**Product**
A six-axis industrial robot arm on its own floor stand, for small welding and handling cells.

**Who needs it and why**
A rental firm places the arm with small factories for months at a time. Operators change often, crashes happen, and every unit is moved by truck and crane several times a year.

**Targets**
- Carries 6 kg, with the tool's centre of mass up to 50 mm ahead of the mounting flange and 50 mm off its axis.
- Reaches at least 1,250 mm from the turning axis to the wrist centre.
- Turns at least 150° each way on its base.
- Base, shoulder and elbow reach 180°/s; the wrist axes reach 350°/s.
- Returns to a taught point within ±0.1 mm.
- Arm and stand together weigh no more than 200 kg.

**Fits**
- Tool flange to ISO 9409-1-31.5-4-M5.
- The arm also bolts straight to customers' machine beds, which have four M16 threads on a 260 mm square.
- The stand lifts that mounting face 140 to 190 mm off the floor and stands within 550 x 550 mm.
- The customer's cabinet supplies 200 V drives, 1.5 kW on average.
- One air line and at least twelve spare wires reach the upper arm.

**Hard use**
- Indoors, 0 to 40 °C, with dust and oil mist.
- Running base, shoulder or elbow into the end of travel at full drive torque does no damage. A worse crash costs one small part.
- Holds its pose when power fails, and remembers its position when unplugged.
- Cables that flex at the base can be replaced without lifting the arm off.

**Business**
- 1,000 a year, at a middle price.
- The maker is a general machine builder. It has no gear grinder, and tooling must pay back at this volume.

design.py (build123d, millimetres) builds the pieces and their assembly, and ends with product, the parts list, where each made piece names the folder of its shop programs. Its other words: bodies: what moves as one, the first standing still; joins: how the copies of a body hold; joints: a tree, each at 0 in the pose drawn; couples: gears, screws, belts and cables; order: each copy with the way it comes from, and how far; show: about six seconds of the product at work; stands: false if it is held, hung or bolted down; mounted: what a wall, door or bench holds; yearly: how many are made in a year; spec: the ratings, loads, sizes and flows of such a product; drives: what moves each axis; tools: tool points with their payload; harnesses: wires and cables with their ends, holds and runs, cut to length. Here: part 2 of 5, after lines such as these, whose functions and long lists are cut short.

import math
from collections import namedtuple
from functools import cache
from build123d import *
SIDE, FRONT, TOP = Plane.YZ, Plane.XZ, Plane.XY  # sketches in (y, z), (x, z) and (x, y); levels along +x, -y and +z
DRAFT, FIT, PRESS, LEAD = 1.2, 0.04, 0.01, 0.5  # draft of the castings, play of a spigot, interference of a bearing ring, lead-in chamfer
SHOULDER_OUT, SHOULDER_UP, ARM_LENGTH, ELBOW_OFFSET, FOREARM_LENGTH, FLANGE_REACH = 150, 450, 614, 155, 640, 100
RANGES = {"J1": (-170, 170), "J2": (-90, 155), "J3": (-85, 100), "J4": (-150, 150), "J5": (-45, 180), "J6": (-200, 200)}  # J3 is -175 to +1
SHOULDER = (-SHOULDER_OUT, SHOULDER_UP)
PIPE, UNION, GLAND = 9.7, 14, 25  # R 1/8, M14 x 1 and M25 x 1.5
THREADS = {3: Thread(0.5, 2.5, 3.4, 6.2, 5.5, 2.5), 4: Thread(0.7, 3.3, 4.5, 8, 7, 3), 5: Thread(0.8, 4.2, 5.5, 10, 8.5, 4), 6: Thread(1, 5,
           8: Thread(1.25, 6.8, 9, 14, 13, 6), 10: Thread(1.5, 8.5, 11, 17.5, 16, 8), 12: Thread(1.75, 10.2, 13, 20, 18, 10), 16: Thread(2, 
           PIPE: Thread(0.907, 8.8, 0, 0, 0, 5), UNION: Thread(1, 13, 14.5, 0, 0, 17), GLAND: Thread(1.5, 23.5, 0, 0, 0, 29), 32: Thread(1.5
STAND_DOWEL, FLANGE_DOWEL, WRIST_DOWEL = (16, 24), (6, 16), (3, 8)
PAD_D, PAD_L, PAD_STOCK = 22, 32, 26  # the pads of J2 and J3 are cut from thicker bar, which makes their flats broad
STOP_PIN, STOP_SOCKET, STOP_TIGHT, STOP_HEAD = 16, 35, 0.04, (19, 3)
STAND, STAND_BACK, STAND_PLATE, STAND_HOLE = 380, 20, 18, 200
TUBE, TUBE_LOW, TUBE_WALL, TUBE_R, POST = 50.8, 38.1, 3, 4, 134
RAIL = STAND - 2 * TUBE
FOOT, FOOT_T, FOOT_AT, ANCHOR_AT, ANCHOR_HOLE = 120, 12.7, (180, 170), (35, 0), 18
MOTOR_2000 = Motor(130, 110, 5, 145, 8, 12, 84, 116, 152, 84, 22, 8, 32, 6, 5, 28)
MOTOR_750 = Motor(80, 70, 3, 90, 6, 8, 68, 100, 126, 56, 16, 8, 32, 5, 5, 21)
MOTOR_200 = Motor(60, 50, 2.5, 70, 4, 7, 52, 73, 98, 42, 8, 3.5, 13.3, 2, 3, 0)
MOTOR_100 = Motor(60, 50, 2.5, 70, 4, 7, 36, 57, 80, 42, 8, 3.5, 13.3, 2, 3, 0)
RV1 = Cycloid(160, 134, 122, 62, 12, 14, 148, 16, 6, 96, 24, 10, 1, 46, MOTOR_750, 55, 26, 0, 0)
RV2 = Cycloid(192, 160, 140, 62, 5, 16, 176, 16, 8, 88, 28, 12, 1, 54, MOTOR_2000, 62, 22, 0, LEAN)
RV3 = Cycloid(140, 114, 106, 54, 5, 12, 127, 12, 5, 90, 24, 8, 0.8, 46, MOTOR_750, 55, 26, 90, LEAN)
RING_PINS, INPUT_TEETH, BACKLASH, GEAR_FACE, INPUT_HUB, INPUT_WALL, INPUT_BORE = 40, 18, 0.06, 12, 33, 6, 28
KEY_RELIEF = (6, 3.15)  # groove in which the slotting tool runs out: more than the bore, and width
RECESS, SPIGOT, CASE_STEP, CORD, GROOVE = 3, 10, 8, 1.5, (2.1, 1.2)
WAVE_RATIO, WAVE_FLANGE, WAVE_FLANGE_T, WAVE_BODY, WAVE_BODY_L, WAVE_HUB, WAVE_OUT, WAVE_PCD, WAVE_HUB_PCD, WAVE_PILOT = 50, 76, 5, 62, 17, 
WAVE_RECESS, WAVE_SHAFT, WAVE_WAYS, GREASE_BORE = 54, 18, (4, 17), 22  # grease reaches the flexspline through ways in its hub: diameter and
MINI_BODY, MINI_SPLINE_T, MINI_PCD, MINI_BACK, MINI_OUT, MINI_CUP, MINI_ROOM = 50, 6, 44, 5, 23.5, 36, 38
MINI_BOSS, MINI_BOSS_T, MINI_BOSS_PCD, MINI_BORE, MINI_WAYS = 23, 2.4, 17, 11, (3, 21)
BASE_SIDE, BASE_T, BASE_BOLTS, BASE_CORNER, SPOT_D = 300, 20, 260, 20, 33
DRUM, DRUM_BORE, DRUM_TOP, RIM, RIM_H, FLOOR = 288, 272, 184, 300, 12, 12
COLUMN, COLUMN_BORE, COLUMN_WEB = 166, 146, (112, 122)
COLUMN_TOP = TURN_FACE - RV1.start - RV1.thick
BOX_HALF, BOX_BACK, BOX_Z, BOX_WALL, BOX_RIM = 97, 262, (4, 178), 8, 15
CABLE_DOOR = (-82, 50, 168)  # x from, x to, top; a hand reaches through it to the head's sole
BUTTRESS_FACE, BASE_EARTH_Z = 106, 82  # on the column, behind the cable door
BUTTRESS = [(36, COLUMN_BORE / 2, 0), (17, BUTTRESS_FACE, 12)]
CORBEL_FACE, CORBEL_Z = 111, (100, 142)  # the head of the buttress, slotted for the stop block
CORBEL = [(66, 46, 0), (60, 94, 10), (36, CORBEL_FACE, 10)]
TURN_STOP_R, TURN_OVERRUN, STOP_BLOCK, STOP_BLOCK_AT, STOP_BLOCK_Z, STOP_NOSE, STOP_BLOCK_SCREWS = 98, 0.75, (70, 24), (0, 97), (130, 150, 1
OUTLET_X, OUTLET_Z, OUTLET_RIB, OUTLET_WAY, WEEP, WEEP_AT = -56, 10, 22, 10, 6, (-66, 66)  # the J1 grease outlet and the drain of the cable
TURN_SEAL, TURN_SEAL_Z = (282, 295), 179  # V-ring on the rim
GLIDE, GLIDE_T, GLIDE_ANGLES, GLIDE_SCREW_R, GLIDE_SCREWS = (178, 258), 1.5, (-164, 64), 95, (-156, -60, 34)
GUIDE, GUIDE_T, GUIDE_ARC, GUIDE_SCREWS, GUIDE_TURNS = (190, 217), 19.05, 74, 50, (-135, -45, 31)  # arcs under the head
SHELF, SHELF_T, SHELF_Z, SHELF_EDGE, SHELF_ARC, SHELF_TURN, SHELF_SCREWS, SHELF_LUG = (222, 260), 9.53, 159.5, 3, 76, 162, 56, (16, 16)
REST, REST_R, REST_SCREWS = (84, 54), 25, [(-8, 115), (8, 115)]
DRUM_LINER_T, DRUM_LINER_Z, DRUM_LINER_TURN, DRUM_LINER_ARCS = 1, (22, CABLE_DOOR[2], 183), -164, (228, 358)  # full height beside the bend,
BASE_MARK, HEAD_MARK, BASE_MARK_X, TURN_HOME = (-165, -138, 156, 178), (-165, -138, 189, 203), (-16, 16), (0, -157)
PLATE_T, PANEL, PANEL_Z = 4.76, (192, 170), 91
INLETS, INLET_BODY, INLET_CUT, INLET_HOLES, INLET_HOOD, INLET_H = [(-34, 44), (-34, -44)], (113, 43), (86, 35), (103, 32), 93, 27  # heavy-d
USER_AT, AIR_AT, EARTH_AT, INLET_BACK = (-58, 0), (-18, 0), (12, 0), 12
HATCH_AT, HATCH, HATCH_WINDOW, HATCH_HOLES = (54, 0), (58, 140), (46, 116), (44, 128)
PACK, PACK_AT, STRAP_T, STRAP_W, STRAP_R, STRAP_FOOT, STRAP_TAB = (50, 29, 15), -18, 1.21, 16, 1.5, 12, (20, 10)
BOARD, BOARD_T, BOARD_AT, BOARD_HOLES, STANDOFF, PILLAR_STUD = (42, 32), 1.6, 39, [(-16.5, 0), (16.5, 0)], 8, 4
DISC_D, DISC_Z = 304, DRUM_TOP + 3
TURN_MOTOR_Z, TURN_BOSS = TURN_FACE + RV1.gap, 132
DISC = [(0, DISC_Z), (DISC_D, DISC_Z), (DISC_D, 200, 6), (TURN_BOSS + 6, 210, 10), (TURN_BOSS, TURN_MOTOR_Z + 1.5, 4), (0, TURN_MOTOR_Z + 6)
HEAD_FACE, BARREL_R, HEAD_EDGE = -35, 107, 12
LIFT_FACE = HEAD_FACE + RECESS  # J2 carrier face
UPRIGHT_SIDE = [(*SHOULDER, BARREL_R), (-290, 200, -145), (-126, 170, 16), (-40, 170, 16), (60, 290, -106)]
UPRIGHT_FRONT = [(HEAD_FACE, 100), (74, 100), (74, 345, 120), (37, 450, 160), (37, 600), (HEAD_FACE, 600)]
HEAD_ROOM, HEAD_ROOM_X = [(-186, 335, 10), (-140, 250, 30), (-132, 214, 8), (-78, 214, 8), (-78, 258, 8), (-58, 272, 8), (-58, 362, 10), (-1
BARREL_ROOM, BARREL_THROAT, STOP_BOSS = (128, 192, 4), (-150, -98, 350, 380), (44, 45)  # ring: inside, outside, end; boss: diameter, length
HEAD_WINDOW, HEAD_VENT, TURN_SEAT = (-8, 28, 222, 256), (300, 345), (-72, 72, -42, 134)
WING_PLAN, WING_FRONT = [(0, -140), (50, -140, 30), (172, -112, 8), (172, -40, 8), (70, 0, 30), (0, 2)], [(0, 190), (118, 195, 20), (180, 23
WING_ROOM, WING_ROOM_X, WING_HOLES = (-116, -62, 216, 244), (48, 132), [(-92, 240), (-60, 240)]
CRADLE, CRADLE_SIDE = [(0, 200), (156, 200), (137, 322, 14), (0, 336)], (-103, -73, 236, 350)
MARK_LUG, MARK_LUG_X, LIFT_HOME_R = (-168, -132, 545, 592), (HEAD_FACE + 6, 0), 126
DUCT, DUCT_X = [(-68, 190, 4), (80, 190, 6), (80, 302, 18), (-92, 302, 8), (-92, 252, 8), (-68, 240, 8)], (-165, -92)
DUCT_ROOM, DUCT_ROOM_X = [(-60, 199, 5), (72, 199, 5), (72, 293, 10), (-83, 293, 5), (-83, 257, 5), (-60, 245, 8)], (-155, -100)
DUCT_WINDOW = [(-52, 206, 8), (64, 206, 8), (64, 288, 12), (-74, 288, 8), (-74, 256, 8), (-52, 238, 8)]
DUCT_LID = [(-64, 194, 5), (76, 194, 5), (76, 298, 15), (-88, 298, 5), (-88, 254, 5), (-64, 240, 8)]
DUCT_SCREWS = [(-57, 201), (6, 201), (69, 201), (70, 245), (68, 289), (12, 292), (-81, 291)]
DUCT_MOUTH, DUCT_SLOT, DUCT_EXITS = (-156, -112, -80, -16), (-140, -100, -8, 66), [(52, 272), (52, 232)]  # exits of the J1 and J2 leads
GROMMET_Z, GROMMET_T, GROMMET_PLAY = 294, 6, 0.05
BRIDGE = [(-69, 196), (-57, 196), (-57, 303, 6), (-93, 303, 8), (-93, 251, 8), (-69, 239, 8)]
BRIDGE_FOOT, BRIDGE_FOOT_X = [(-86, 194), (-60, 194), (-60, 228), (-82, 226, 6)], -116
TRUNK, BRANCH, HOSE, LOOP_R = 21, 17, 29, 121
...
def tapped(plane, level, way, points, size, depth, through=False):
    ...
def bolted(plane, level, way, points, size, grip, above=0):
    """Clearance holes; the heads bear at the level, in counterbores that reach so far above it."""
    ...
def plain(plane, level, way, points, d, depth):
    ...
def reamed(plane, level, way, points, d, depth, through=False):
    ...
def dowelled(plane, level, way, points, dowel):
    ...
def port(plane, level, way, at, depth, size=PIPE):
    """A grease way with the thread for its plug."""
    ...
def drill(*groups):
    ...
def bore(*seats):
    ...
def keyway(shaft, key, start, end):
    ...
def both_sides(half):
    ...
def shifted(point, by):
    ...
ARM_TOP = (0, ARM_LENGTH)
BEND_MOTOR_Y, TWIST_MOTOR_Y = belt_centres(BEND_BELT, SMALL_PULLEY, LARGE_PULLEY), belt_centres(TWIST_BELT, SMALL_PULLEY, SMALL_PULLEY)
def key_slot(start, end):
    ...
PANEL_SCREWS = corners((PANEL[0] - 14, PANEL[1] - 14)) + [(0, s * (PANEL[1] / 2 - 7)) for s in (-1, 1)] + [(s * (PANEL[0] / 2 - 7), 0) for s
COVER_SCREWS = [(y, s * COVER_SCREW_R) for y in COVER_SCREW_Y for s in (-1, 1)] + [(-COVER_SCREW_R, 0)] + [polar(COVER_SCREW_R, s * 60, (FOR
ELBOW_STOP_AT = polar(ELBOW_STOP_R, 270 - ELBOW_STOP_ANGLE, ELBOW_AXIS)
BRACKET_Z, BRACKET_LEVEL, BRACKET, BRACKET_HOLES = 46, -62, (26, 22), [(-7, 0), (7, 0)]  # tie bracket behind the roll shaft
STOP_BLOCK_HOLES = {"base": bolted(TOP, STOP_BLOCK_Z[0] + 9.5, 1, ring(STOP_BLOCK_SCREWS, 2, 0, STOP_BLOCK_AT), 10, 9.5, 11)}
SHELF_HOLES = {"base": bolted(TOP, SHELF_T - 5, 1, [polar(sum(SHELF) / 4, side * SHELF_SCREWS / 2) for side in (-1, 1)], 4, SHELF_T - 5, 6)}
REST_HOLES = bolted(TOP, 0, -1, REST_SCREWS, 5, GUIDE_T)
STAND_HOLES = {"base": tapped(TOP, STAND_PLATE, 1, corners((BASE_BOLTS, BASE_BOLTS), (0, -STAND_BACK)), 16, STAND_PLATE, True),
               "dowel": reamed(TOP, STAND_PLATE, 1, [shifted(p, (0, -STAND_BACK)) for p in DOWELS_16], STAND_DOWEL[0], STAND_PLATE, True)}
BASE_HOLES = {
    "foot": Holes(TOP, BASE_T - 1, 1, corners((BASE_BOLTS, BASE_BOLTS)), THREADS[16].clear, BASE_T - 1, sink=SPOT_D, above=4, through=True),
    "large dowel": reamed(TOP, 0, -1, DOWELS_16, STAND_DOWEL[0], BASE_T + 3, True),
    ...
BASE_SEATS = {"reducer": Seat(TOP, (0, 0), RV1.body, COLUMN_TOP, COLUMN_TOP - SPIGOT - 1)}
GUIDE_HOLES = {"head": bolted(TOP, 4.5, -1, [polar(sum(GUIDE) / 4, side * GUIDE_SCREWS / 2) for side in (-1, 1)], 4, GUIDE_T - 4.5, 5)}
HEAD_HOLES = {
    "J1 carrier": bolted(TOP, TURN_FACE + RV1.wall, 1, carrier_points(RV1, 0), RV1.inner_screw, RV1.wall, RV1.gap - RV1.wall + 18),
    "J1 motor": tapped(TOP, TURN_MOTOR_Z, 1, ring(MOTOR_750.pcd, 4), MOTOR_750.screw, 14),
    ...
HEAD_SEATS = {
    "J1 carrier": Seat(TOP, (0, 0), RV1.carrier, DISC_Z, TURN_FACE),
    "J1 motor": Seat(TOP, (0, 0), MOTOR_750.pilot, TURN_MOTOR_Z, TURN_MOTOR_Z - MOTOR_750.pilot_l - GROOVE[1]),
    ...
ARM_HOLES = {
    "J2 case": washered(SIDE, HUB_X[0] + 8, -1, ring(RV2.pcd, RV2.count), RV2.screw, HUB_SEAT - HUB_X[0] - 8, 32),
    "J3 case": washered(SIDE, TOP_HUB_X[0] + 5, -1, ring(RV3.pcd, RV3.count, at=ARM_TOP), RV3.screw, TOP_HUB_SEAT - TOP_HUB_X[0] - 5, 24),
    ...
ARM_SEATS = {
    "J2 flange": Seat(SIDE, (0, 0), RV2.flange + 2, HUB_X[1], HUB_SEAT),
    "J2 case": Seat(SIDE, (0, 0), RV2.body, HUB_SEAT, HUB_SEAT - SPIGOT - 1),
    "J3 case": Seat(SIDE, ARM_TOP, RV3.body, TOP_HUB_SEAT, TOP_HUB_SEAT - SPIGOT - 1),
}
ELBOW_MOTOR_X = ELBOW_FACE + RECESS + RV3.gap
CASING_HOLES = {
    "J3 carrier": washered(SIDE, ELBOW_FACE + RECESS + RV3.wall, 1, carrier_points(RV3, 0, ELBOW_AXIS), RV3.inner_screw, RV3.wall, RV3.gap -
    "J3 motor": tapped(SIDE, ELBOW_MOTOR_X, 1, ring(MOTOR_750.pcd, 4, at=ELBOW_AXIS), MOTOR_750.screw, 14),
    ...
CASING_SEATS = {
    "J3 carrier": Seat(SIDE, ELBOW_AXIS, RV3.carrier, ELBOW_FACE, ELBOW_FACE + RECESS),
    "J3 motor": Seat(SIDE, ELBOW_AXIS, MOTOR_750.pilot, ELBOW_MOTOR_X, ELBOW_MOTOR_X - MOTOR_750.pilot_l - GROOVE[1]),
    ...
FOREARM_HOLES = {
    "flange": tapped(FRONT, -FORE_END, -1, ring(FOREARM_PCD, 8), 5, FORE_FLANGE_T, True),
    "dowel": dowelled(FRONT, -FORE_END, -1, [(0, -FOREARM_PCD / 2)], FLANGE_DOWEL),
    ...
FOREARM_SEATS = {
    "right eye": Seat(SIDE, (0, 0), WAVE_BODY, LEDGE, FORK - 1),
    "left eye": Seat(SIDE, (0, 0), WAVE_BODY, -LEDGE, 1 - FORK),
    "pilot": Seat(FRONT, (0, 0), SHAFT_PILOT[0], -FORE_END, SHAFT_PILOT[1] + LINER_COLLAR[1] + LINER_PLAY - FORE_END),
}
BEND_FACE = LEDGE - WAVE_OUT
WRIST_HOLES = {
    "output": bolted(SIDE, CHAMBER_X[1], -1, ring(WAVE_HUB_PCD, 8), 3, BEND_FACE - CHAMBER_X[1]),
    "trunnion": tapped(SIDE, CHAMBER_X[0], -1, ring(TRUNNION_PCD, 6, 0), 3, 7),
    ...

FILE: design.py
WRIST_SEATS = {
    "right recess": Seat(SIDE, (0, 0), WRIST_RECESS, WRIST_HALF, BEND_FACE + WAVE_PILOT),
    "output": Seat(SIDE, (0, 0), WAVE_HUB, BEND_FACE + WAVE_PILOT, BEND_FACE),
    "left recess": Seat(SIDE, (0, 0), WRIST_RECESS, -WRIST_HALF, CHAMBER_X[0]),
    "chamber": Seat(SIDE, (0, 0), CHAMBER, *CHAMBER_X),
    "spline": Seat(TOP, (0, 0), MINI_BODY, -WRIST_FOOT, -QUILL_SEAT),
    "quill": Seat(TOP, (0, 0), QUILL, -QUILL_SEAT, -16),
}
HOUSING_HOLES = {"casing": bolted(TOP, CASING_FRONT + 10, 1, ring(HOUSING_PCD, 8), 5, 10, HOUSING_FRONT - CASING_FRONT - 9),
                 "retainer": tapped(TOP, CROSS_AT + NIP, -1, ring(RETAINER_PCD, 6), 4, 10)}
RETAINER_HOLES = {"housing": bolted(TOP, CROSS_AT - RETAINER[2], -1, ring(RETAINER_PCD, 6), 4, RETAINER[2])}
SHAFT_HOLES = {"forearm": bolted(TOP, SHAFT_FRONT, 1, ring(FOREARM_PCD, 8), 5, SHAFT_FLANGE_T),
               "dowel": reamed(TOP, SHAFT_FRONT, 1, FOREARM_HOLES["dowel"].points, FLANGE_DOWEL[0], SHAFT_FLANGE_T, True),
               "gear": tapped(TOP, GEAR_AT[1], -1, ring(GEAR_PCD, 6, PINION_ANGLE), 4, 11)}
# At zero one key lies in the slots of roll shaft and roll housing; on J6 it is a gauge on the tool flange's dowel hole.
SHAFT_SLOT, HOUSING_SLOT = key_slot((0, SHAFT_FLANGE / 2 - 2), (0, SHAFT_FLANGE / 2 + 2)), key_slot((0, SHAFT_FLANGE / 2 - 1), (0, SHAFT_FLANGE / 2 + 8))
BLOCK_SLOT = key_slot((BLOCK[0] / 2 - 2, 0), (BLOCK[0] / 2 + 2, 0))
GEAR_HOLES = {"shaft": bolted(TOP, GEAR_AT[1], 1, ring(GEAR_PCD, 6, 0), 4, GEAR_AT[1] - GEAR_AT[0]),
              "setting": reamed(TOP, GEAR_AT[1], 1, [polar(*SETTING_AT)], SETTING_PIN, GEAR_AT[1] - GEAR_AT[0], True)}
SCISSOR_HOLES = {"setting": reamed(TOP, SCISSOR_AT[0], -1, [polar(*SETTING_AT)], SETTING_PIN, SCISSOR_AT[1] - SCISSOR_AT[0], True)}
PINION_END = WAVE_OUT - WAVE_PILOT + PINION_L
PINION_HOLES = {"output": bolted(TOP, PINION_END - 9, 1, ring(WAVE_HUB_PCD, 8, 22.5 - PINION_ANGLE - 180 / PINION_TEETH), 3, PINION_END - 9 - WAVE_OUT, 10)}
ADAPTER_HOLES = {"reducer": bolted(TOP, 3.5, -1, ring(WAVE_PCD, 8), 3, ADAPTER_T - 3.5, 4.5), "motor": tapped(TOP, 0, -1, ring(MOTOR_200.pcd, 4), 4, ADAPTER_T, True)}
TRUNNION_HOLES = {"wrist": bolted(TOP, TRUNNION_T - CHAMBER_X[0], 1, ring(TRUNNION_PCD, 6, 0), 3, TRUNNION_T)}
CAP_HOLES = {"forearm": bolted(TOP, LEDGE + WAVE_FLANGE_T, 1, ring(WAVE_PCD, 8), 3, WAVE_FLANGE_T)}
QUILL_HOLES = {"wrist": bolted(TOP, TWIST_SEAT, 1, WRIST_HOLES["quill"].points, 3, QUILL_FLANGE[1])}
BLOCK_FRONT, FLANGE_BACK = TWIST_CAP_AT - LIGHT_NIP, FLANGE_BEARING_AT + LIGHT_NIP
BLOCK_SCREWS = {"wrist": bolted(TOP, WRIST_FOOT, -1, corners(BLOCK_HOLES), 4, BLOCK_FRONT - WRIST_FOOT), "reducer": tapped(TOP, MINI_AT + MINI_SPLINE_T, -1, ring(MINI_PCD, 8), 3, 8)}
TWIST_CAP_HOLES = {"wrist": bolted(TOP, BLOCK_END - 4, 1, corners(BLOCK_HOLES), 4, BLOCK_END - 4 - TWIST_CAP_AT, 5)}
MINI_HOLES = {"case": bolted(TOP, 0, -1, ring(MINI_PCD, 8), 3, MINI_SPLINE_T), "output": bolted(TOP, MINI_OUT - MINI_BOSS_T, -1, ring(MINI_BOSS_PCD, 6), 4, MINI_BOSS_T)}
FLANGE_PILOT = MINI_AT + MINI_OUT - MINI_BOSS_T
FLANGE_HOLES = {"output": tapped(TOP, FLANGE_BACK, -1, MINI_HOLES["output"].points, 4, 9.5),
                "tool": tapped(TOP, FLANGE_REACH, 1, ring(FLANGE_PCD, 4), 5, 9),
                "dowel": reamed(TOP, FLANGE_REACH, 1, [(FLANGE_PCD / 2, 0)], FLANGE_PIN, 7)}
FLANGE_OUTLET = port(TOP, FLANGE_REACH - FLANGE_BORE[1], 1, (0, 0), FLANGE_REACH - FLANGE_BORE[1] - FLANGE_PILOT, 6)  # for the J6 grease
COVER_HOLES = {"forearm": bolted(SIDE, COVER_SEAT, 1, COVER_SCREWS, 4, COVER_SEAT)}
REAR_COVER_HOLES = {"casing": bolted(SIDE, 8, 1, [(-a, b) for a, b in REAR_SCREWS], 4, 8)}
WAVE_HOLES = {"case": bolted(TOP, -WAVE_FLANGE_T, -1, ring(WAVE_PCD, 8), 3, WAVE_FLANGE_T), "output": tapped(TOP, WAVE_OUT, 1, ring(WAVE_HUB_PCD, 8), 3, 6),
              "dowel": dowelled(TOP, WAVE_OUT, 1, WRIST_HOLES["dowel"].points, WRIST_DOWEL), "grease": plain(TOP, WAVE_OUT, 1, ring(WAVE_WAYS[1], 4), WAVE_WAYS[0], 13)}


# ---------------------------------------------------------------- castings; all part on a plane across x
@cache
def base_skin():
    half, rise = BASE_SIDE / 2, BASE_SIDE / 2 * math.tan(math.radians(DRAFT))
    with BuildPart() as part:
        prism(TOP, outline([(-half, rise / 2 - half, BASE_CORNER), (0, -half - rise / 2), (half, rise / 2 - half, BASE_CORNER),
                            (half, half - rise / 2, BASE_CORNER), (0, half + rise / 2), (-half, half - rise / 2, BASE_CORNER)]), 0, BASE_T + rise)
        prism(FRONT, outline([(-half, 0), (half, 0), (half, BASE_T), (0, BASE_T + rise), (-half, BASE_T)]), -BASE_SIDE, BASE_SIDE, KEEP)
        turned(TOP, [(0, 1), (DRUM + 10, 1), (DRUM + 10, BASE_T - 1), (DRUM, BASE_T + 7, 12), (DRUM, DRUM_TOP - RIM_H - 5, 6), (RIM, DRUM_TOP - RIM_H, 3), (RIM, DRUM_TOP), (0, DRUM_TOP)])
        add(parted(span(*BASE_MARK, 5), BASE_MARK_X, 2))  # pad for the home mark
        box = outline([(-BOX_HALF, BOX_Z[0] + 2, 8), (0, BOX_Z[0]), (BOX_HALF, BOX_Z[0] + 2, 8), (BOX_HALF, BOX_Z[1] - 2, 8), (0, BOX_Z[1]), (-BOX_HALF, BOX_Z[1] - 2, 8)])
        prism(FRONT, box, -COLUMN / 2, -BOX_BACK)
    return part.part


@cache
def base_room():
    """The ring in which the harness rolls, the reducer's well and the connector box."""
    well, top, shelf = RV1.body - CASE_STEP / 2, DRUM_TOP + 40, BASE_HOLES["shelf"]
    with BuildPart() as box:
        prism(FRONT, span(BOX_WALL - BOX_HALF, BOX_HALF - BOX_WALL, BOX_Z[0] + BOX_WALL + 1, BOX_Z[1] - BOX_WALL - 1, 6), -COLUMN / 2, 18 - BOX_BACK)
        disc(TOP, DRUM, 0, top, mode=CUT)
        prism(FRONT, span(BOX_RIM - BOX_HALF, BOX_HALF - BOX_RIM, BOX_Z[0] + BOX_RIM + 1, BOX_Z[1] - BOX_RIM - 1, 10), 20 - BOX_BACK, -BOX_BACK - 40)
        prism(FRONT, span(*CABLE_DOOR[:2], FLOOR + 2, CABLE_DOOR[2], 8), 16 - BUTTRESS_FACE, -RIM / 2)
    with BuildPart() as part:
        turned(TOP, [(0, COLUMN_WEB[1]), (well, COLUMN_WEB[1], 4), (well, COLUMN_TOP), (COLUMN, COLUMN_TOP), (COLUMN, FLOOR, 5), (DRUM_BORE, FLOOR, 6), (DRUM_BORE, top), (0, top)])
        add(box.part)
        prism(TOP, outline(both_sides(BUTTRESS)), 0, CORBEL_Z[0], CUT)
        prism(TOP, flat(outline(both_sides(CORBEL)), circle(COLUMN_BORE)), *CORBEL_Z, CUT)
        for at in shelf.points:
            root = Vector(at).normalized() * DRUM / 2
            prism(TOP, wrap([(*at, SHELF_LUG[0] / 2), (root.X, root.Y, SHELF_LUG[0] / 2)]), shelf.level - SHELF_LUG[1], shelf.level + 2, CUT)
        disc(FRONT, 12, -BUTTRESS_FACE, -BUTTRESS_FACE - 2, (0, BASE_EARTH_Z), CUT)
        prism(SIDE, rounded((OUTLET_RIB, OUTLET_RIB), 8, (0, OUTLET_Z)), -DRUM / 2, -COLUMN_BORE / 2, CUT)
    return part.part


def column_room():
    with BuildPart() as part:
        turned(TOP, [(0, -40), (COLUMN_BORE, -40), (COLUMN_BORE, COLUMN_WEB[0], 8), (0, COLUMN_WEB[0])])
        prism(TOP, wrap([(-COLUMN / 2, 0, OUTLET_RIB / 2), (OUTLET_X, 0, OUTLET_RIB / 2)]), 1, COLUMN_WEB[1], CUT)
    return part.part


def stop_slot():
    return span(-STOP_BLOCK[0] / 2, STOP_BLOCK[0] / 2, STOP_BLOCK_AT[1] - STOP_BLOCK[1] / 2 - 1, CORBEL_FACE + 12, 5)


def make_base():
    with BuildPart() as part:
        add(base_skin())
        add([base_room(), column_room()], mode=CUT)
        prism(TOP, flat(circle(RIM + 2), circle(TURN_SEAL[0])), TURN_SEAL_Z, DRUM_TOP, CUT)
        prism(TOP, stop_slot(), STOP_BLOCK_Z[0], CORBEL_Z[1], CUT)
        bore(*BASE_SEATS.values())
        drill(*BASE_HOLES.values())
    return part.part


def motor_seat(motor, at=(0, 0)):
    return rounded((motor.frame + 4, motor.frame + 4), 10, at)


def turn_motor_seat():
    return span(*TURN_SEAT, 32)


@cache
def head_skin():
    with BuildPart() as upright:
        add(parted(wrap(UPRIGHT_SIDE), (-60, 90)))
        prism(FRONT, outline(UPRIGHT_FRONT), -RIM, RIM, KEEP)
        fillet([e for e in upright.edges() if e.bounding_box().min.X > 30], HEAD_EDGE)
        fillet(upright.faces().sort_by(Axis.X)[0].edges(), 4)
        split(bisect_by=TOP.offset(DISC_Z + 5))
    with BuildPart() as wing:  # pad for the shipping bracket
        prism(TOP, outline(WING_PLAN), DISC_Z, SHOULDER_UP)
        prism(FRONT, outline(WING_FRONT), -RIM, RIM, KEEP)
        fillet([e for e in wing.faces().sort_by(Axis.Z)[-1].edges() if e.center().X > 1], 4)
    with BuildPart() as cradle:
        add(drafted(span(*CRADLE_SIDE), 0, CRADLE[1][0]))
        prism(FRONT, outline(CRADLE), -RIM, RIM, KEEP)
        fillet([e for e in cradle.edges() if e.bounding_box().size.Y < 5 and e.center().X > 45 and e.center().Z > 245], 8)
    with BuildPart() as part:
        add([upright.part, wing.part])
        add(cradle.part)
        blend(part, 6)
        add(drafted(span(*MARK_LUG, 5), MARK_LUG_X[1], MARK_LUG_X[0], 2))
        turned(TOP, DISC)
        add(drafted(outline(DUCT), DUCT_X[1], DUCT_X[0], 2))
        add(drafted(outline(BRIDGE), HEAD_FACE + 10, DUCT_X[1] - 10))
        add(drafted(outline(BRIDGE_FOOT), HEAD_FACE + 10, BRIDGE_FOOT_X))
        add(parted(span(*HEAD_MARK, 5), BASE_MARK_X, 2))
    return part.part

@cache
def head_room():
    (inside, outside, end), start = BARREL_ROOM, HEAD_ROOM_X[0] + 1
    with BuildPart() as part:
        prism(SIDE, outline(HEAD_ROOM), *HEAD_ROOM_X)
        fillet([e for e in part.edges() if e.bounding_box().size.X < 1], 4)
        prism(SIDE, span(*WING_ROOM, 8), *WING_ROOM_X)
        turned(SIDE, [(inside, start, 4), (outside, start, 4), (outside, end, 4), (inside, end, 4)], SHOULDER)
        prism(SIDE, span(*BARREL_THROAT, 4), start, end)
        prism(FRONT, span(*HEAD_WINDOW, 5), 100, 210)
        prism(FRONT, span(*HEAD_WINDOW[:2], *HEAD_VENT, 8), 100, 0)
        for stop in (HEAD_HOLES["J1 stop"], HEAD_HOLES["J2 stop"]):
            disc(stop.plane, STOP_BOSS[0], stop.level, stop.level + STOP_BOSS[1], *stop.points, CUT)
    return part.part


def saddle_pad(at, tilt=0):
    return rounded((SADDLE + 2 * STRAP_FOOT + 6, STRAP_W + 4), 4).moved(Pos(*at) * Rot(0, 0, tilt))


@cache
def duct_room():
    with BuildPart() as part:
        prism(TOP, span(*DUCT_SLOT, 10), DISC_Z - 30, 205)
        disc(TOP, DRUM_BORE + 4, 0, 205, mode=KEEP)
        prism(SIDE, outline(DUCT_ROOM), *DUCT_ROOM_X)
        prism(SIDE, outline(DUCT_WINDOW), DUCT_ROOM_X[0] + 1, DUCT_X[0] - 40)
        prism(TOP, span(*DUCT_MOUTH, 12), 280, 330)
        prism(SIDE, saddle_pad(HEAD_SADDLE, HEAD_SADDLE_TILT), DUCT_X[1], SADDLE_X, CUT)
        for at in DUCT_SCREWS:
            disc(SIDE, 11, DUCT_X[0], DUCT_X[0] + 16, at, CUT)
    return part.part


def loop_plate_outline():
    return arc_blank(LOOP_PLATE, LOOP_PLATE_ARC)


def loop_plate_pocket():
    """It lines the plate's threads up with the screws that come through the deck."""
    return Face(loop_plate_outline().outer_wire().offset_2d(0.3)).rotate(Axis.Z, LOOP_PLATE_TURN)


def make_head():
    with BuildPart() as part:
        add(head_skin())
        add([head_room(), duct_room()], mode=CUT)
        prism(TOP, turn_motor_seat(), TURN_MOTOR_Z, TURN_MOTOR_Z + 30, CUT)
        prism(SIDE, motor_seat(MOTOR_2000, SHOULDER), LIFT_FACE + RV2.gap, 90, CUT)
        prism(TOP, loop_plate_pocket(), DISC_Z, DISC_Z + LOOP_PLATE_T, CUT)
        bore(*HEAD_SEATS.values())
        drill(*HEAD_HOLES.values())
    return part.part


def arm_section(place, half, outer, radius, inner=ARM_INNER, inner_radius=5):
    lean = lambda x: half - abs(x - ARM_PARTING) * math.tan(math.radians(2 * DRAFT))
    side = [(outer, lean(outer), radius), *([(ARM_PARTING, half, 0)] if inner > ARM_PARTING else []), (inner, lean(inner), inner_radius)]
    return TOP.offset(place) * outline([(x, -y, r) for x, y, r in side] + side[::-1])


def lug(hub_r, first, last, reach, at, zero, way):
    """A stop lug on a hub, between two angles counted from zero."""
    start, end = sorted((zero + way * first, zero + way * last))
    return outline([(*polar(r, a, at), 3) for r, a in ((hub_r - 8, start), (reach, start), (reach, end), (hub_r - 8, end))])


@cache
def arm_skin():
    with BuildPart() as part:
        loft([arm_section(*row) for row in ARM_ROWS])
        for radius, (outer, inner), at in ((HUB_R, HUB_X, (0, 0)), (TOP_HUB_R, TOP_HUB_X, ARM_TOP)):
            less = lambda x: 2 * (radius - abs(x - ARM_PARTING) * math.tan(math.radians(DRAFT)))
            turned(SIDE.rotated((180, 0, 0)), [(0, outer), (less(outer), outer, 3), (2 * radius, ARM_PARTING), (less(inner), inner), (0, inner)], (0, -at[1]))
        for sizes in LIFT_LUGS:
            add(drafted(lug(HUB_R, *sizes, (0, 0), 90, 1), ARM_PARTING, HUB_X[1] - 1, 1.5))
        for sizes in ELBOW_LUGS:
            add(drafted(lug(TOP_HUB_R, *sizes, ARM_TOP, 270, -1), ARM_PARTING, TOP_HUB_X[1] - 1, 1.5))
        add(drafted(span(*ARM_MARK, 4), ARM_PARTING, ARM_MARK_X, 2))  # pad for the home mark
        add(parted(outline(ARM_STEPS), ARM_STEPS_X, parting=ARM_PARTING))
    return part.part


def hub_rooms():
    return [turned(SIDE, [(0, x[0] + HUB_FLOOR), (rv.body - CASE_STEP + 3, x[0] + HUB_FLOOR, 3), (rv.body - 2, x[1] + 10), (0, x[1] + 10)], at, ASIDE)
            for rv, x, at in ((RV2, HUB_X, (0, 0)), (RV3, TOP_HUB_X, ARM_TOP))]


@cache
def arm_room():
    floor = ARM_INNER - ARM_WALL - 1
    with BuildPart() as part:
        loft([arm_section(place, half - ARM_WALL, outer + ARM_WALL + 2, radius - ARM_WALL, floor) for place, half, outer, radius in ARM_ROWS[3:-2]])
        prism(FRONT, outline([(ARM_FLAT, ARM_LIP[1]), ARM_LIP[:2], ARM_LIP[::2], (ARM_FLAT, ARM_LIP[2] + 30)]), -HUB_R, HUB_R, CUT)
        prism(SIDE, outline(ARM_MOUTH), floor - 1, ARM_FLAT - 40)
        for at in ARM_WINDOWS:
            disc(SIDE, ARM_WINDOW, floor - 20, ARM_FLAT - 40, at)
        prism(FRONT, outline(ARM_ROOT), -HUB_R, HUB_R, CUT)
        prism(SIDE, saddle_pad(ARM_SADDLE), ARM_INNER, SADDLE_X, CUT)
        disc(SIDE, 12, ARM_INNER, ARM_EARTH_X, ARM_EARTH, CUT)
        disc(SIDE, CLIP_W + 2, ARM_INNER, ARM_CLIP_X, ARM_CLIP, CUT)
        disc(SIDE, OUTLET_SEAT, ARM_FLAT, ARM_OUTLET_X + ARM_HOLES["outlet"].depth, ARM_OUTLET, CUT)
    return part.part


def arm_lid_seat():
    return rounded((ARM_LID[0] + 30, ARM_LID[1] + 4), 10, (0, ARM_LID_AT))


def make_lower_arm():
    with BuildPart() as part:
        add(arm_skin())
        add([arm_room(), *hub_rooms()], mode=CUT)
        prism(SIDE, arm_lid_seat(), ARM_FLAT, ARM_FLAT - 10, CUT)
        disc(SIDE, OUTLET_SEAT, ARM_OUTLET_X, ARM_FLAT - 10, ARM_OUTLET, CUT)
        bore(*ARM_SEATS.values())
        drill(*ARM_HOLES.values())
    return part.part


def casing_outline(less=0, hand=1):
    circles = [(0, 0, CASING_R), (0, PINION_AT[1] - LOBE_R + 18, 20), (*PINION_AT, LOBE_R)]
    return wrap([(a * hand, b, r - less) for a, b, r in circles[::hand]])


@cache
def casing_skin():
    with BuildPart() as part:
        prism(FRONT, casing_outline(), CASING_BACK, LOBE_FRONT + 5)
        split(bisect_by=Plane((PINION_AT[0], -LOBE_FRONT, 0), z_dir=polar(1, 90 + 2 * DRAFT)))
        fillet(part.faces().sort_by(Axis.Y)[0].edges(), 16)
        turned(FRONT, [(0, 0), (2 * CASING_R - 1, 0), (2 * CASING_R - 1, CASING_FRONT - 30, 12), (NOSE, CASING_FRONT - 21, 4), (NOSE, CASING_FRONT), (0, CASING_FRONT)])
        add(parted(wrap(WEB), WEB_X, 6))
        loft([SIDE.offset(x) * span(*sizes, 16) for x, *sizes in SIDE_BOX])
        add(drafted(wrap([(*ELBOW_AXIS, ELBOW_BOSS / 2 - 4), (*ELBOW_STOP_AT, STOP_PIN + 2)]), WEB_X[0] + 2, ELBOW_FACE))
        add(drafted(wrap([(*ELBOW_AXIS, 3 * HOME_EAR), (*polar(*ELBOW_HOME, ELBOW_AXIS), HOME_EAR)]), 0, HOME_EAR_X))
        add(drafted(circle(GLAND + 12, GLAND_AT), CASING_R - 20, GLAND_X))
        blend(part, 4)
        add(drafted(circle(26, ELBOW_PILLAR), GLAND_X, ELBOW_PILLAR_X, draft=12))
        add(parted(span(FEEDER_AT[1] - FEEDER_PAD[1] / 2, FEEDER_AT[1] + FEEDER_PAD[1] / 2, CASING_R - 20, FEEDER_Z + 10), (-FEEDER_PAD[0] / 2, FEEDER_PAD[0] / 2), 5))
        split(bisect_by=TOP.offset(FEEDER_Z), keep=Keep.BOTTOM)
    return part.part


def rear_room_outline():
    return wrap([(0, 0, REAR_ROOM[0]), (*PINION_AT, REAR_ROOM[1])])


@cache
def casing_room():
    """Gear chamber, motor room and cable box."""
    with BuildPart() as part:
        turned(FRONT, [(0, 0), (TAIL[1] - 5, 0), (TAIL[1] - 5, BULKHEAD[1] - 3.5), (TAIL[1] + 2, BULKHEAD[1]), (GEAR_ROOM, BULKHEAD[1], 3),
                       (GEAR_ROOM, CASING_FRONT + 40), (0, CASING_FRONT + 40)])
        turned(FRONT, [(0, 0), (WAVE_BODY - 6, 0), (WAVE_BODY - 6, BULKHEAD[1]), (PINION_ROOM, BULKHEAD[1]), (PINION_ROOM, PINION_ROOM_FRONT, 5), (0, PINION_ROOM_FRONT)], PINION_AT)
        prism(FRONT, rear_room_outline(), CASING_BACK - 40, BULKHEAD[0])
        loft([SIDE.offset(x) * span(*sizes, 10) for x, *sizes in SIDE_ROOM])
        prism(SIDE, span(6 - BULKHEAD[0], 46, -38, 38, 10), 0, SIDE_ROOM[1][0])
        prism(SIDE, rounded(SIDE_WINDOW, 12, SIDE_PLATE_AT), SIDE_ROOM[1][0], SIDE_FACE - 40)
        prism(FRONT, span(-BRACKET[0] / 2 - 1, BRACKET[0] / 2 + 1, BRACKET_Z - 6, CASING_R, 4), BRACKET_LEVEL, BRACKET_LEVEL + 15, CUT)
    return part.part


def make_elbow_casing():
    with BuildPart() as part:
        add(casing_skin())
        add(casing_room(), mode=CUT)
        prism(SIDE, motor_seat(MOTOR_750, ELBOW_AXIS), ELBOW_MOTOR_X, WEB_X[1] + 1, CUT)
        bore(*CASING_SEATS.values())
        drill(*CASING_HOLES.values())
    return part.part


def shell_cover(outer, skin, hollow, height, screws):
    """A cast lid, open toward -x, with a notch outside and a boss inside for each screw."""
    with BuildPart() as room:
        add(hollow)
        for at in screws.points:
            turned(SIDE, [(0, 0), (15, 0), (15 + height / 9, height), (0, height)], at, CUT)
    with BuildPart() as part:
        add(skin)
        add(room.part, mode=CUT)
        for at in screws.points:
            out = (outer.outer_wire().closest_points(Vertex(*at, 0))[0] - Vector(at)).normalized() * 12
            add(drafted(wrap([(*at, 4.2), (*shifted(at, tuple(out)), 4.2)]), screws.level, height + 1, draft=-3), mode=CUT)
    return part.part


@cache
def rear_cover_casting():
    outer, inner = casing_outline(0, -1), casing_outline(COVER_WALL + 1, -1)
    return shell_cover(outer, drafted(outer, 0, REAR_COVER, 12, 3), drafted(inner, 0, REAR_COVER - COVER_WALL, 12 - COVER_WALL, 3), REAR_COVER, REAR_COVER_HOLES["casing"])


def make_rear_cover():
    with BuildPart() as part:
        add(rear_cover_casting())
        drill(*REAR_COVER_HOLES.values())
    return part.part


def fore_outline(radius):
    return wrap([(0, 0, radius), (FORE_BACK, 0, radius)])


def bevelled(radius, shoulder, height, top):
    with BuildPart() as part:
        loft([SIDE.offset(x) * fore_outline(r) for x, r in ((0, radius), (shoulder, radius - 0.5), (height, top))], ruled=True)
        fillet([e for e in part.edges() if e.bounding_box().size.X < 0.1 and e.center().X > 1], 3)
    return part.part


@cache
def forearm_cover_casting():
    shoulder, top = COVER_H - COVER_BEVEL[0], FORE_R - COVER_BEVEL[1]
    skin, hollow = bevelled(FORE_R, shoulder, COVER_H, top), bevelled(FORE_R - COVER_WALL - 1, shoulder - 2, COVER_H - COVER_WALL, top - 1)
    return shell_cover(fore_outline(FORE_R), skin, hollow, COVER_H, COVER_HOLES["forearm"])


def make_forearm_cover():
    with BuildPart() as part:
        add(forearm_cover_casting())
        drill(*COVER_HOLES.values())
    return part.part


@cache
def forearm_skin():
    with BuildPart() as part:
        loft([SIDE.offset(x) * fore_outline(r) for x, r in ((-FORE_HALF, FORE_R), (0, FORE_R + FORE_CROWN), (FORE_HALF, FORE_R))])
        turned(FRONT, [(d, -y, *r) for d, y, *r in NECK])
    return part.part


def fork_gap():
    return prism(TOP, span(-FORK, FORK, -2 * FORE_R, THROAT, 10), -FORE_R - 35, FORE_R + 35, ASIDE)


def ledge_outline():
    return wrap([(0, 0, LEDGE_R), (FORE_BACK, 0, LEDGE_R), LEDGE_NOSE, (FORE_BACK, 0, LEDGE_R)])


def bay_window():
    with BuildSketch() as sketch:
        with Locations((BEND_MOTOR_Y, 0), (TWIST_MOTOR_Y, 0)):
            RectangleRounded(*MOTOR_WINDOW, 8)
        add(span(TWIST_MOTOR_Y, BEND_MOTOR_Y, -PLUG_SLOT / 2, PLUG_SLOT / 2))
    return sketch.sketch.face()


@cache
def forearm_room():
    with BuildPart() as part:
        turned(FRONT, [(d, -y, *r) for d, y, *r in NECK_ROOM])
        prism(SIDE, span(0, FOREARM_LENGTH, -FORE_R, FORE_R), -BAY_HALF, BAY_HALF, KEEP)
        prism(SIDE, wrap([(BAY_FRONT + 6, BAY_R - 6, 6), (BAY_FRONT + 6, 6 - BAY_R, 6), (FORE_BACK, 0, BAY_R)]), -BAY_HALF, BAY_HALF)
        prism(SIDE, bay_window(), -FORE_HALF - 30, FORE_HALF + 30)
        disc(SIDE, TIE_BAR[2], -FORE_HALF, FORE_HALF, TIE_BAR[:2], CUT)
        prism(FRONT, rounded((10, TIE_BAR[2] - 2), 2, (0, TIE_BAR[1])), -TIE_BAR[0], -TIE_BAR[0] - 20, CUT)
    return part.part


def make_forearm():
    with BuildPart() as part:
        add(forearm_skin())
        add([forearm_room(), fork_gap()], mode=CUT)
        for side in (-1, 1):
            prism(SIDE, ledge_outline(), side * LEDGE, side * (FORE_HALF + 1), CUT)
        bore(*FOREARM_SEATS.values())
        drill(*FOREARM_HOLES.values())
    return part.part


@cache
def wrist_skin(stock=0):
    with BuildSketch() as side:
        Circle(WRIST_R)
        add([span(WRIST_FLAT, 2 * WRIST_R, -WRIST_R, WRIST_R).rotate(Axis.Z, back + a) for back in (0, 180) for a in WRIST_FACETS], mode=CUT)
        add(span(-WRIST_NECK, WRIST_NECK, -WRIST_FOOT - 3, 0))
        fillet([v for v in side.vertices() if -WRIST_FOOT < v.Y < -WRIST_NECK], 10)
    with BuildPart() as part:
        add(parted(side.sketch.face(), (-WRIST_HALF - stock, WRIST_HALF + stock)))
        if not stock:
            split(bisect_by=TOP.offset(-WRIST_FOOT))
    return part.part


def make_wrist_body():
    with BuildPart() as part:
        add(wrist_skin())
        bore(*WRIST_SEATS.values())
        drill(*WRIST_HOLES.values())
    return part.part


# ---------------------------------------------------------------- stand and sheet pieces
def flat(edge, *holes):
    """A blank: its outline less cut-outs, and less groups of round holes (diameter, places)."""
    with BuildSketch() as sketch:
        add(edge)
        for hole in holes:
            add([circle(hole[0], at) for at in hole[1]] if isinstance(hole, tuple) else hole, mode=CUT)
    return sketch.sketch.face()


def plate(blank, thickness, *holes):
    with BuildPart() as part:
        prism(TOP, blank, 0, thickness)
        if holes:
            drill(*holes)
    return part.part


def tube(height, length):
    with BuildPart() as part:
        with BuildSketch():
            RectangleRounded(TUBE, height, TUBE_R)
            RectangleRounded(TUBE - 2 * TUBE_WALL, height - 2 * TUBE_WALL, TUBE_R - TUBE_WALL, mode=CUT)
        extrude(amount=length / 2, both=True)
    return part.part


def strap_points(width, at=(0, 0), tilt=0):
    return ring(width + 2 * STRAP_T + STRAP_FOOT + 2, 2, tilt, at)


def strap(width, height, radius, screw):
    """A hat of bent strip over something of that width and height."""
    inside, outside, end, t = width / 2, width / 2 + STRAP_T, width / 2 + STRAP_T + STRAP_FOOT, STRAP_T
    under, over = [(end, 0, 0), (inside, 0, STRAP_R + t), (inside, height, radius)], [(end, t, 0), (outside, t, STRAP_R), (outside, height + t, radius + t)]
    other = lambda points: [(-a, b, r) for a, b, r in points]
    with BuildPart() as part:
        prism(FRONT, outline(under + other(under)[::-1] + other(over) + over[::-1]), -STRAP_W / 2, STRAP_W / 2)
        drill(strap_holes(width, screw))
    return part.part


def strap_holes(width, screw):
    return bolted(TOP, STRAP_T, 1, strap_points(width), screw, STRAP_T)


USER_SOCKET, USER_HOLES, USER_BODY = 32, (25, 25), 20  # flange socket M23
PANEL_HOLES = {"inlets": tapped(TOP, 0, -1, [p for at in INLETS for p in corners(INLET_HOLES, at)], 4, PLATE_T, True),
               "user": tapped(TOP, 0, -1, corners(USER_HOLES, USER_AT), 3, PLATE_T, True),
               "hatch": tapped(TOP, 0, -1, corners(HATCH_HOLES, HATCH_AT), 4, PLATE_T, True),
               "earth": tapped(TOP, 0, -1, [EARTH_AT], 5, PLATE_T, True)}
HATCH_TAPS = {"strap": tapped(TOP, PLATE_T, 1, strap_points(PACK[0], (0, PACK_AT), 90), 3, PLATE_T, True),
              "board": tapped(TOP, PLATE_T, 1, [shifted(p, (0, BOARD_AT)) for p in BOARD_HOLES], 3, PLATE_T, True)}
SIDE_TAPS = {"outlet": tapped(TOP, 0, -1, [SIDE_OUTLET], 32, SIDE_PLATE_T, True),
             "user": tapped(TOP, 0, -1, corners(USER_HOLES, SIDE_USER), 3, SIDE_PLATE_T, True)}
LOOP_PLATE_TAPS = {name: tapped(TOP, 0, -1, [polar(LOOP_PLATE_R, a) for a in angles], 6, LOOP_PLATE_T, True) for name, angles in (("clips", LOOP_CLIPS), ("head", LOOP_SCREWS))}
FEEDER_TAPS = {"feeder": tapped(TOP, FEEDER_T, 1, corners((FEEDER[0] - 18, FEEDER[1] - 20)), 6, FEEDER_T, True)}
MOTOR_PLATE_TAPS = {"motor": tapped(TOP, 0, -1, ring(MOTOR_100.pcd, 4), 4, MOTOR_PLATE_T, True)}


def stand_top_blank():
    return flat(rounded((STAND, STAND), TUBE_R), (STAND_HOLE, [(0, -STAND_BACK)]))


def stand_foot_blank():
    return flat(rounded((FOOT, FOOT), TUBE_R), (ANCHOR_HOLE, [ANCHOR_AT]))


def connector_plate_blank():
    return flat(rounded(PANEL, 7), *[rounded(INLET_CUT, 3, at) for at in INLETS], rounded(HATCH_WINDOW, 3, HATCH_AT), (USER_BODY + 1, [USER_AT]),
                (THREADS[UNION].clear, [AIR_AT]), (THREADS[6].clear, PANEL_SCREWS))


def battery_cover_blank():
    return flat(rounded(HATCH, 5), (THREADS[4].clear, corners(HATCH_HOLES)))


def head_cover_blank():
    return flat(outline(DUCT_LID), (THREADS[4].clear, DUCT_SCREWS))


def arm_cover_blank():
    return flat(rounded(ARM_LID, 8), (THREADS[4].clear, corners(ARM_LID_HOLES)))


def side_plate_blank():
    return flat(rounded(SIDE_PLATE, 12), (USER_BODY + 1, [SIDE_USER]), (THREADS[UNION].clear, [SIDE_AIR]), (THREADS[4].clear + 0.3, corners(SIDE_HOLES)))


def feeder_bracket_blank():
    return flat(rounded(FEEDER, 6), (THREADS[6].clear, corners(FEEDER_HOLES)), (THREADS[10].clear, EYEBOLTS))


def motor_plate_blank():
    """The slots let the motor slide to tension its belt."""
    slots = [wrap([(a - PLATE_SLIDE / 2, b, THREADS[4].clear / 2), (a + PLATE_SLIDE / 2, b, THREADS[4].clear / 2)]) for a, b in PLATE_SCREWS]
    return flat(outline(MOTOR_PLATE), (MOTOR_100.pilot + 0.4, [(0, 0)]), *slots)


def glide_sheet_blank():
    """The J1 loop rolls on it; its notch lets it down past the corbel."""
    gap = outline([(0, 0), polar(RIM, GLIDE_ANGLES[1]), polar(RIM, 180 + sum(GLIDE_ANGLES) / 2), polar(RIM, GLIDE_ANGLES[0])])
    return flat(circle(GLIDE[1]), circle(GLIDE[0]), gap, Face(outline(both_sides(CORBEL)).outer_wire().offset_2d(2)), (THREADS[4].clear, BASE_HOLES["glide"].points))


def make_glide_sheet():
    return plate(glide_sheet_blank(), GLIDE_T)


def arc_blank(diameters, degrees):
    with BuildSketch() as sketch:
        add(flat(circle(diameters[1]), circle(diameters[0])))
        add(outline([(0, 0), polar(RIM, -degrees / 2), polar(RIM, degrees / 2)]), mode=KEEP)
        fillet([v for v in sketch.vertices() if abs(v.Y) > 1], 5)
    return sketch.sketch.face()


def make_loop_shelf():
    with BuildPart() as part:
        prism(TOP, arc_blank(SHELF, SHELF_ARC), 0, SHELF_T)
        fillet(part.faces().sort_by(Axis.Z)[-1].edges(), SHELF_EDGE)
        drill(*SHELF_HOLES.values())
    return part.part


def loop_rest_blank():
    """It goes in through the cable door once the loop is in place."""
    return outline(both_sides([(REST[0] / 2, SHELF_Z - REST[1], 5), (REST[0] / 2, SHELF_Z, REST_R)]))


def make_loop_rest():
    return plate(loop_rest_blank(), GUIDE_T, REST_HOLES)


def make_drum_liner():
    """It is bonded to the cast wall, along which the J1 loop slides."""
    with BuildPart() as part:
        for bottom, degrees in zip(DRUM_LINER_Z, DRUM_LINER_ARCS):
            revolve(FRONT * span(DRUM_BORE / 2 - DRUM_LINER_T, DRUM_BORE / 2, bottom, DRUM_LINER_Z[2]).moved(Pos(-GROMMET_PLAY, 0)), Axis.Z, degrees)
    return part.part


def loop_guide_blank():
    """It keeps the upper leg of the J1 loop on its track, clear of the reducer's screws and of the stop."""
    return arc_blank(GUIDE, GUIDE_ARC)


def make_loop_guide():
    return plate(loop_guide_blank(), GUIDE_T, *GUIDE_HOLES.values())


def make_loop_plate():
    return plate(loop_plate_outline(), LOOP_PLATE_T, *LOOP_PLATE_TAPS.values())


def stop_foot_outline():
    return rounded((STOP_BLOCK[0] - FIT, STOP_BLOCK[1]), 4, STOP_BLOCK_AT)


def stop_nose_outline():
    """A cradle for the pad at each end of J1."""
    pads = [polar(TURN_STOP_R, math.copysign(abs(end) + TURN_OVERRUN, end) - 90) for end in RANGES["J1"]]
    return flat(rounded(STOP_NOSE, 0, (0, pads[0][1])), (PAD_D, pads))

def make_stop_block():
    with BuildPart() as part:
        prism(TOP, stop_foot_outline(), *STOP_BLOCK_Z[:2])
        prism(TOP, stop_nose_outline(), *STOP_BLOCK_Z[1:])
        drill(*STOP_BLOCK_HOLES.values())
    return part.part


def hose_cushion_blank():
    """At its free size; it stands out on both sides of the saddle and keeps the hose off the steel's edges."""
    half = SADDLE / 2 + CUSHION_SQUEEZE
    return flat(outline(both_sides([(half, -half, 1), (half, half, SADDLE_R + CUSHION_SQUEEZE)])), circle(HOSE - 1), span(-CUSHION_SLIT / 2, CUSHION_SLIT / 2, -SADDLE, 0))


def make_hose_cushion():
    return plate(hose_cushion_blank(), CUSHION_L)


def hose_bush_blank():
    """It lies round the wires next to the hose's end; the saddle closes its slit."""
    return flat(circle(HOSE - 1 + CUSHION_SQUEEZE), circle(BRANCH), span(-CUSHION_SLIT / 2, CUSHION_SLIT / 2, 0, SADDLE))


def make_hose_bush():
    return plate(hose_bush_blank(), STRAP_W)


def clamp_ring_blank():
    """It lies between the J6 flexspline and the tool flange, and holds the bearing's inner ring."""
    return flat(circle(CLAMP_RING[0]), circle(MINI_BORE + 0.2))


CLAMP_RING_HOLES = bolted(TOP, 0, -1, MINI_HOLES["output"].points, 4, CLAMP_RING[1])


def make_clamp_ring():
    return plate(clamp_ring_blank(), CLAMP_RING[1], CLAMP_RING_HOLES)


def duct_grommet_blank():
    """It is threaded onto the slanting hose as the harness is laid, and bonded into the duct's cast mouth with sealant."""
    tilt, (left, right, front, back) = math.radians(HEAD_SADDLE_TILT), DUCT_MOUTH
    x, y = SADDLE_X - SADDLE / 2, HEAD_SADDLE[0] - (GROMMET_Z + GROMMET_T / 2 - HEAD_SADDLE[1]) * math.tan(tilt)
    oval = (HOSE / math.cos(tilt) + GROMMET_T * math.tan(tilt) - HOSE) / 2
    return flat(span(left + GROMMET_PLAY, right - GROMMET_PLAY, front + GROMMET_PLAY, back - GROMMET_PLAY, 12),
                wrap([(x, y - oval, HOSE / 2), (x, y + oval, HOSE / 2)]))


def make_duct_grommet():
    return plate(duct_grommet_blank(), GROMMET_T)


def end_washer_blank():
    return flat(circle(END_WASHER[0]), (THREADS[3].clear, [(0, 0)]))


def make_end_washer():
    return plate(end_washer_blank(), END_WASHER[1])


def make_stand_top():
    return plate(stand_top_blank(), STAND_PLATE, *STAND_HOLES.values())


def make_stand_post():
    return tube(TUBE, POST)


def make_upper_rail():
    return tube(TUBE_LOW, RAIL)


def make_lower_rail():
    return tube(TUBE, RAIL)


def make_stand_foot():
    return plate(stand_foot_blank(), FOOT_T)


def make_connector_plate():
    return plate(connector_plate_blank(), PLATE_T, *PANEL_HOLES.values())


def make_battery_cover():
    return plate(battery_cover_blank(), PLATE_T, *HATCH_TAPS.values())


def make_battery_board():
    return plate(flat(rounded(BOARD), (3.2, BOARD_HOLES)), BOARD_T)


def make_battery_strap():
    """Its two tabs keep the pack from sliding out sideways."""
    half, top, low, t = PACK[1] / 2, PACK[2], PACK[2] - STRAP_TAB[1], STRAP_T
    side = [(half, top, STRAP_R), (half, low, 0), (half + t, low, 0), (half + t, top + t, STRAP_R + t)]
    with BuildPart() as part:
        add(strap(PACK[0], top, STRAP_R, 3))
        prism(SIDE, outline(side + [(-a, b, r) for a, b, r in side[::-1]]), -STRAP_TAB[0] / 2, STRAP_TAB[0] / 2)
    return part.part


def make_hose_saddle():
    return strap(SADDLE, SADDLE, SADDLE_R, 5)


def make_head_cover():
    return plate(head_cover_blank(), LID_T)


def make_arm_cover():
    return plate(arm_cover_blank(), LID_T)


def make_side_plate():
    return plate(side_plate_blank(), SIDE_PLATE_T, *SIDE_TAPS.values())


def make_feeder_bracket():
    return plate(feeder_bracket_blank(), FEEDER_T, *FEEDER_TAPS.values())


def make_motor_plate():
    return plate(motor_plate_blank(), MOTOR_PLATE_T, *MOTOR_PLATE_TAPS.values())


TIE_DROP, TIE_TOP = BRACKET_Z - WRIST_CABLE / 2, 5
TIE_HOLES = bolted(TOP, LID_T, 1, BRACKET_HOLES, 4, LID_T)


def make_tie_bracket():
    t, tab = LID_T, -BRACKET[1]
    with BuildPart() as part:
        prism(SIDE, outline([(TIE_TOP, 0), (TIE_TOP, t), (-TIE_DROP, t, 2 * t), (-TIE_DROP, tab), (t - TIE_DROP, tab), (t - TIE_DROP, 0, t)]), -BRACKET[0] / 2, BRACKET[0] / 2)
        drill(TIE_HOLES)
    return part.part


# ---------------------------------------------------------------- turned pieces
def tip_d(module, teeth):
    return module * (teeth + 2)


def input_gear_end(rv):
    return rv.gap + 1 + GEAR_FACE


def input_gear_profiles(rv):
    m, neck = rv.motor, tip_d(rv.module, INPUT_TEETH) - 5 * rv.module
    outside = stepped(m.shoulder, (m.shaft + 2 * INPUT_WALL, m.shoulder + INPUT_HUB)) + [(neck, m.shoulder + INPUT_HUB), (neck, rv.gap + 1)]
    outside += [(tip_d(rv.module, INPUT_TEETH), z) for z in (rv.gap + 1, input_gear_end(rv))]
    inside = stepped(m.shoulder, (m.shaft, m.shoulder + INPUT_BORE), inside=True)[:2] + [(m.shaft, m.shoulder + INPUT_BORE)]
    return outside, inside + [(THREADS[m.end_screw].clear, z) for z in (m.shoulder + INPUT_BORE, input_gear_end(rv))]


def teeth(module, count, start, end):
    """Cuts the gaps of a spur gear into its blank."""
    prism(TOP, flat(circle(tip_d(module, count) + 1), gear_outline(module, count)), start, end, CUT)


def input_gear(rv):
    with BuildPart() as part:
        sleeve(*input_gear_profiles(rv))
        teeth(rv.module, INPUT_TEETH, rv.gap + 1, input_gear_end(rv))
        keyway(rv.motor.shaft, rv.motor.key, rv.motor.shoulder, rv.motor.reach + 1)
        disc(TOP, rv.motor.shaft + KEY_RELIEF[0], rv.motor.shoulder + INPUT_BORE - KEY_RELIEF[1], rv.motor.shoulder + INPUT_BORE, mode=CUT)
    return part.part


def make_j1_input_gear():
    return input_gear(RV1)


def make_j2_input_gear():
    return input_gear(RV2)


def make_j3_input_gear():
    return input_gear(RV3)


def square_ends(d, start, end):
    return [(d, start), (d, end)]


def blind(profile):
    """Closes the last bore of an inner profile with a flat floor."""
    return profile[:-2] + [(profile[-2][0], profile[-1][1]), (0, profile[-1][1])]


CROSS_END, NUT_AT = CROSS_AT + CROSS[2], CROSS_AT - LOCK_NUT[2]
ROLL_HOUSING = (stepped(CROSS_AT + NIP, (HOUSING_SPIGOT - HOUSING_PLAY, CASING_FRONT), (NOSE_BAND[0], CASING_FRONT + NOSE_BAND[1]), (NOSE, HOUSING_FRONT), lead=1)[:-2]
                + [(NOSE, HOUSING_FRONT, 14), (NOSE - 30, HOUSING_FRONT)],
                stepped(CROSS_AT + NIP, (CROSS[1], CROSS_END), (RETAINER[0] - 1, ROLL_SEAL_AT), (ROLL_SEAL[1], ROLL_SEAL_AT + ROLL_SEAL[2] + 1), (SHAFT_FLANGE + 2, HOUSING_FRONT), inside=True))
ROLL_RETAINER = (stepped(CROSS_AT - RETAINER[2], (RETAINER[1], CROSS_AT)), stepped(CROSS_AT - RETAINER[2], (RETAINER[0], CROSS_AT), inside=True))
ROLL_SHAFT = (stepped(SHAFT_BACK, (TAIL_SEAL[0], TAIL_AT - LEAD), (TAIL[0] + PRESS, TAIL_AT + TAIL[2]), (GEAR_BORE - FIT, GEAR_AT[1]), (SCISSOR_BORE - FIT, SCISSOR_SHOULDER),
                      (SHAFT_BODY, NUT_AT - 2), (CROSS[0], CROSS_END), (ROLL_SEAL[0], SHAFT_FRONT - SHAFT_FLANGE_T), (SHAFT_FLANGE, SHAFT_FRONT),
                      (SHAFT_PILOT[0] - FIT, SHAFT_FRONT + SHAFT_PILOT[1])),
              stepped(SHAFT_BACK, (SHAFT_BORE, SHAFT_FRONT + SHAFT_PILOT[1]), inside=True, lead=1.5))
ROLL_THREAD = (NUT_AT - 2, CROSS_AT + 2)  # M60 x 2 for the lock nut
ROLL_GEAR = (square_ends(tip_d(ROLL_MODULE, ROLL_TEETH), *GEAR_AT), stepped(GEAR_AT[0], (GEAR_BORE, GEAR_AT[1]), inside=True))
SCISSOR_GEAR = (square_ends(tip_d(ROLL_MODULE, ROLL_TEETH), *SCISSOR_AT), stepped(SCISSOR_AT[0], (SCISSOR_BORE, SCISSOR_AT[1]), inside=True, lead=0.3))
LINER_FRONT = SHAFT_FRONT + SHAFT_PILOT[1] + LINER_COLLAR[1]
CABLE_LINER = (stepped(LINER_BACK, (LINER, LINER_FRONT - LINER_COLLAR[1]), (LINER_COLLAR[0], LINER_FRONT), lead=0.3), stepped(LINER_BACK, (LINER_BORE, LINER_FRONT), inside=True, lead=1))
STOP_PROFILE = stepped(-STOP_SOCKET, (STOP_PIN + STOP_TIGHT, PAD_L), (STOP_HEAD[0], PAD_L + STOP_HEAD[1]), lead=1)
STOP_PROFILE[3:5] = [(STOP_HEAD[0], PAD_L)]  # the head is square to the pad
STOP_PULLER = tapped(TOP, PAD_L + STOP_HEAD[1], 1, [(0, 0)], 8, 10)
ROLL_PINION = (square_ends(tip_d(ROLL_MODULE, PINION_TEETH), WAVE_OUT - WAVE_PILOT, PINION_END), stepped(WAVE_OUT - WAVE_PILOT, (WAVE_HUB, WAVE_OUT), (GREASE_BORE, PINION_END), inside=True))
MOTOR_ADAPTER = (stepped(0, (WAVE_FLANGE + 4, ADAPTER_T), (WAVE_RECESS - FIT, ADAPTER_T + WAVE_PILOT)), stepped(0, (MOTOR_200.pilot, 4), (44, ADAPTER_T + WAVE_PILOT), inside=True))
BEARING_CAP = (stepped(CAP_NOSE[1], (CAP_NOSE[0], FORK), (WAVE_BODY - FIT, LEDGE), (WAVE_FLANGE, LEDGE + WAVE_FLANGE_T)),
               stepped(CAP_NOSE[1], (SUPPORT[1] - PRESS, SUPPORT_AT + SUPPORT[2] + FLOAT), (SUPPORT[1] - 3, LEDGE + WAVE_FLANGE_T), inside=True))


def bearing_bores(start, end):
    """Seats for the two bearings of a mitre shaft, with a shoulder between them that is a little shorter than their spacer."""
    outside, width = SMALL_BEARING[1:]
    return start, (outside - PRESS, INNER_BEARING + width), (outside - 2, end - width - FIT)
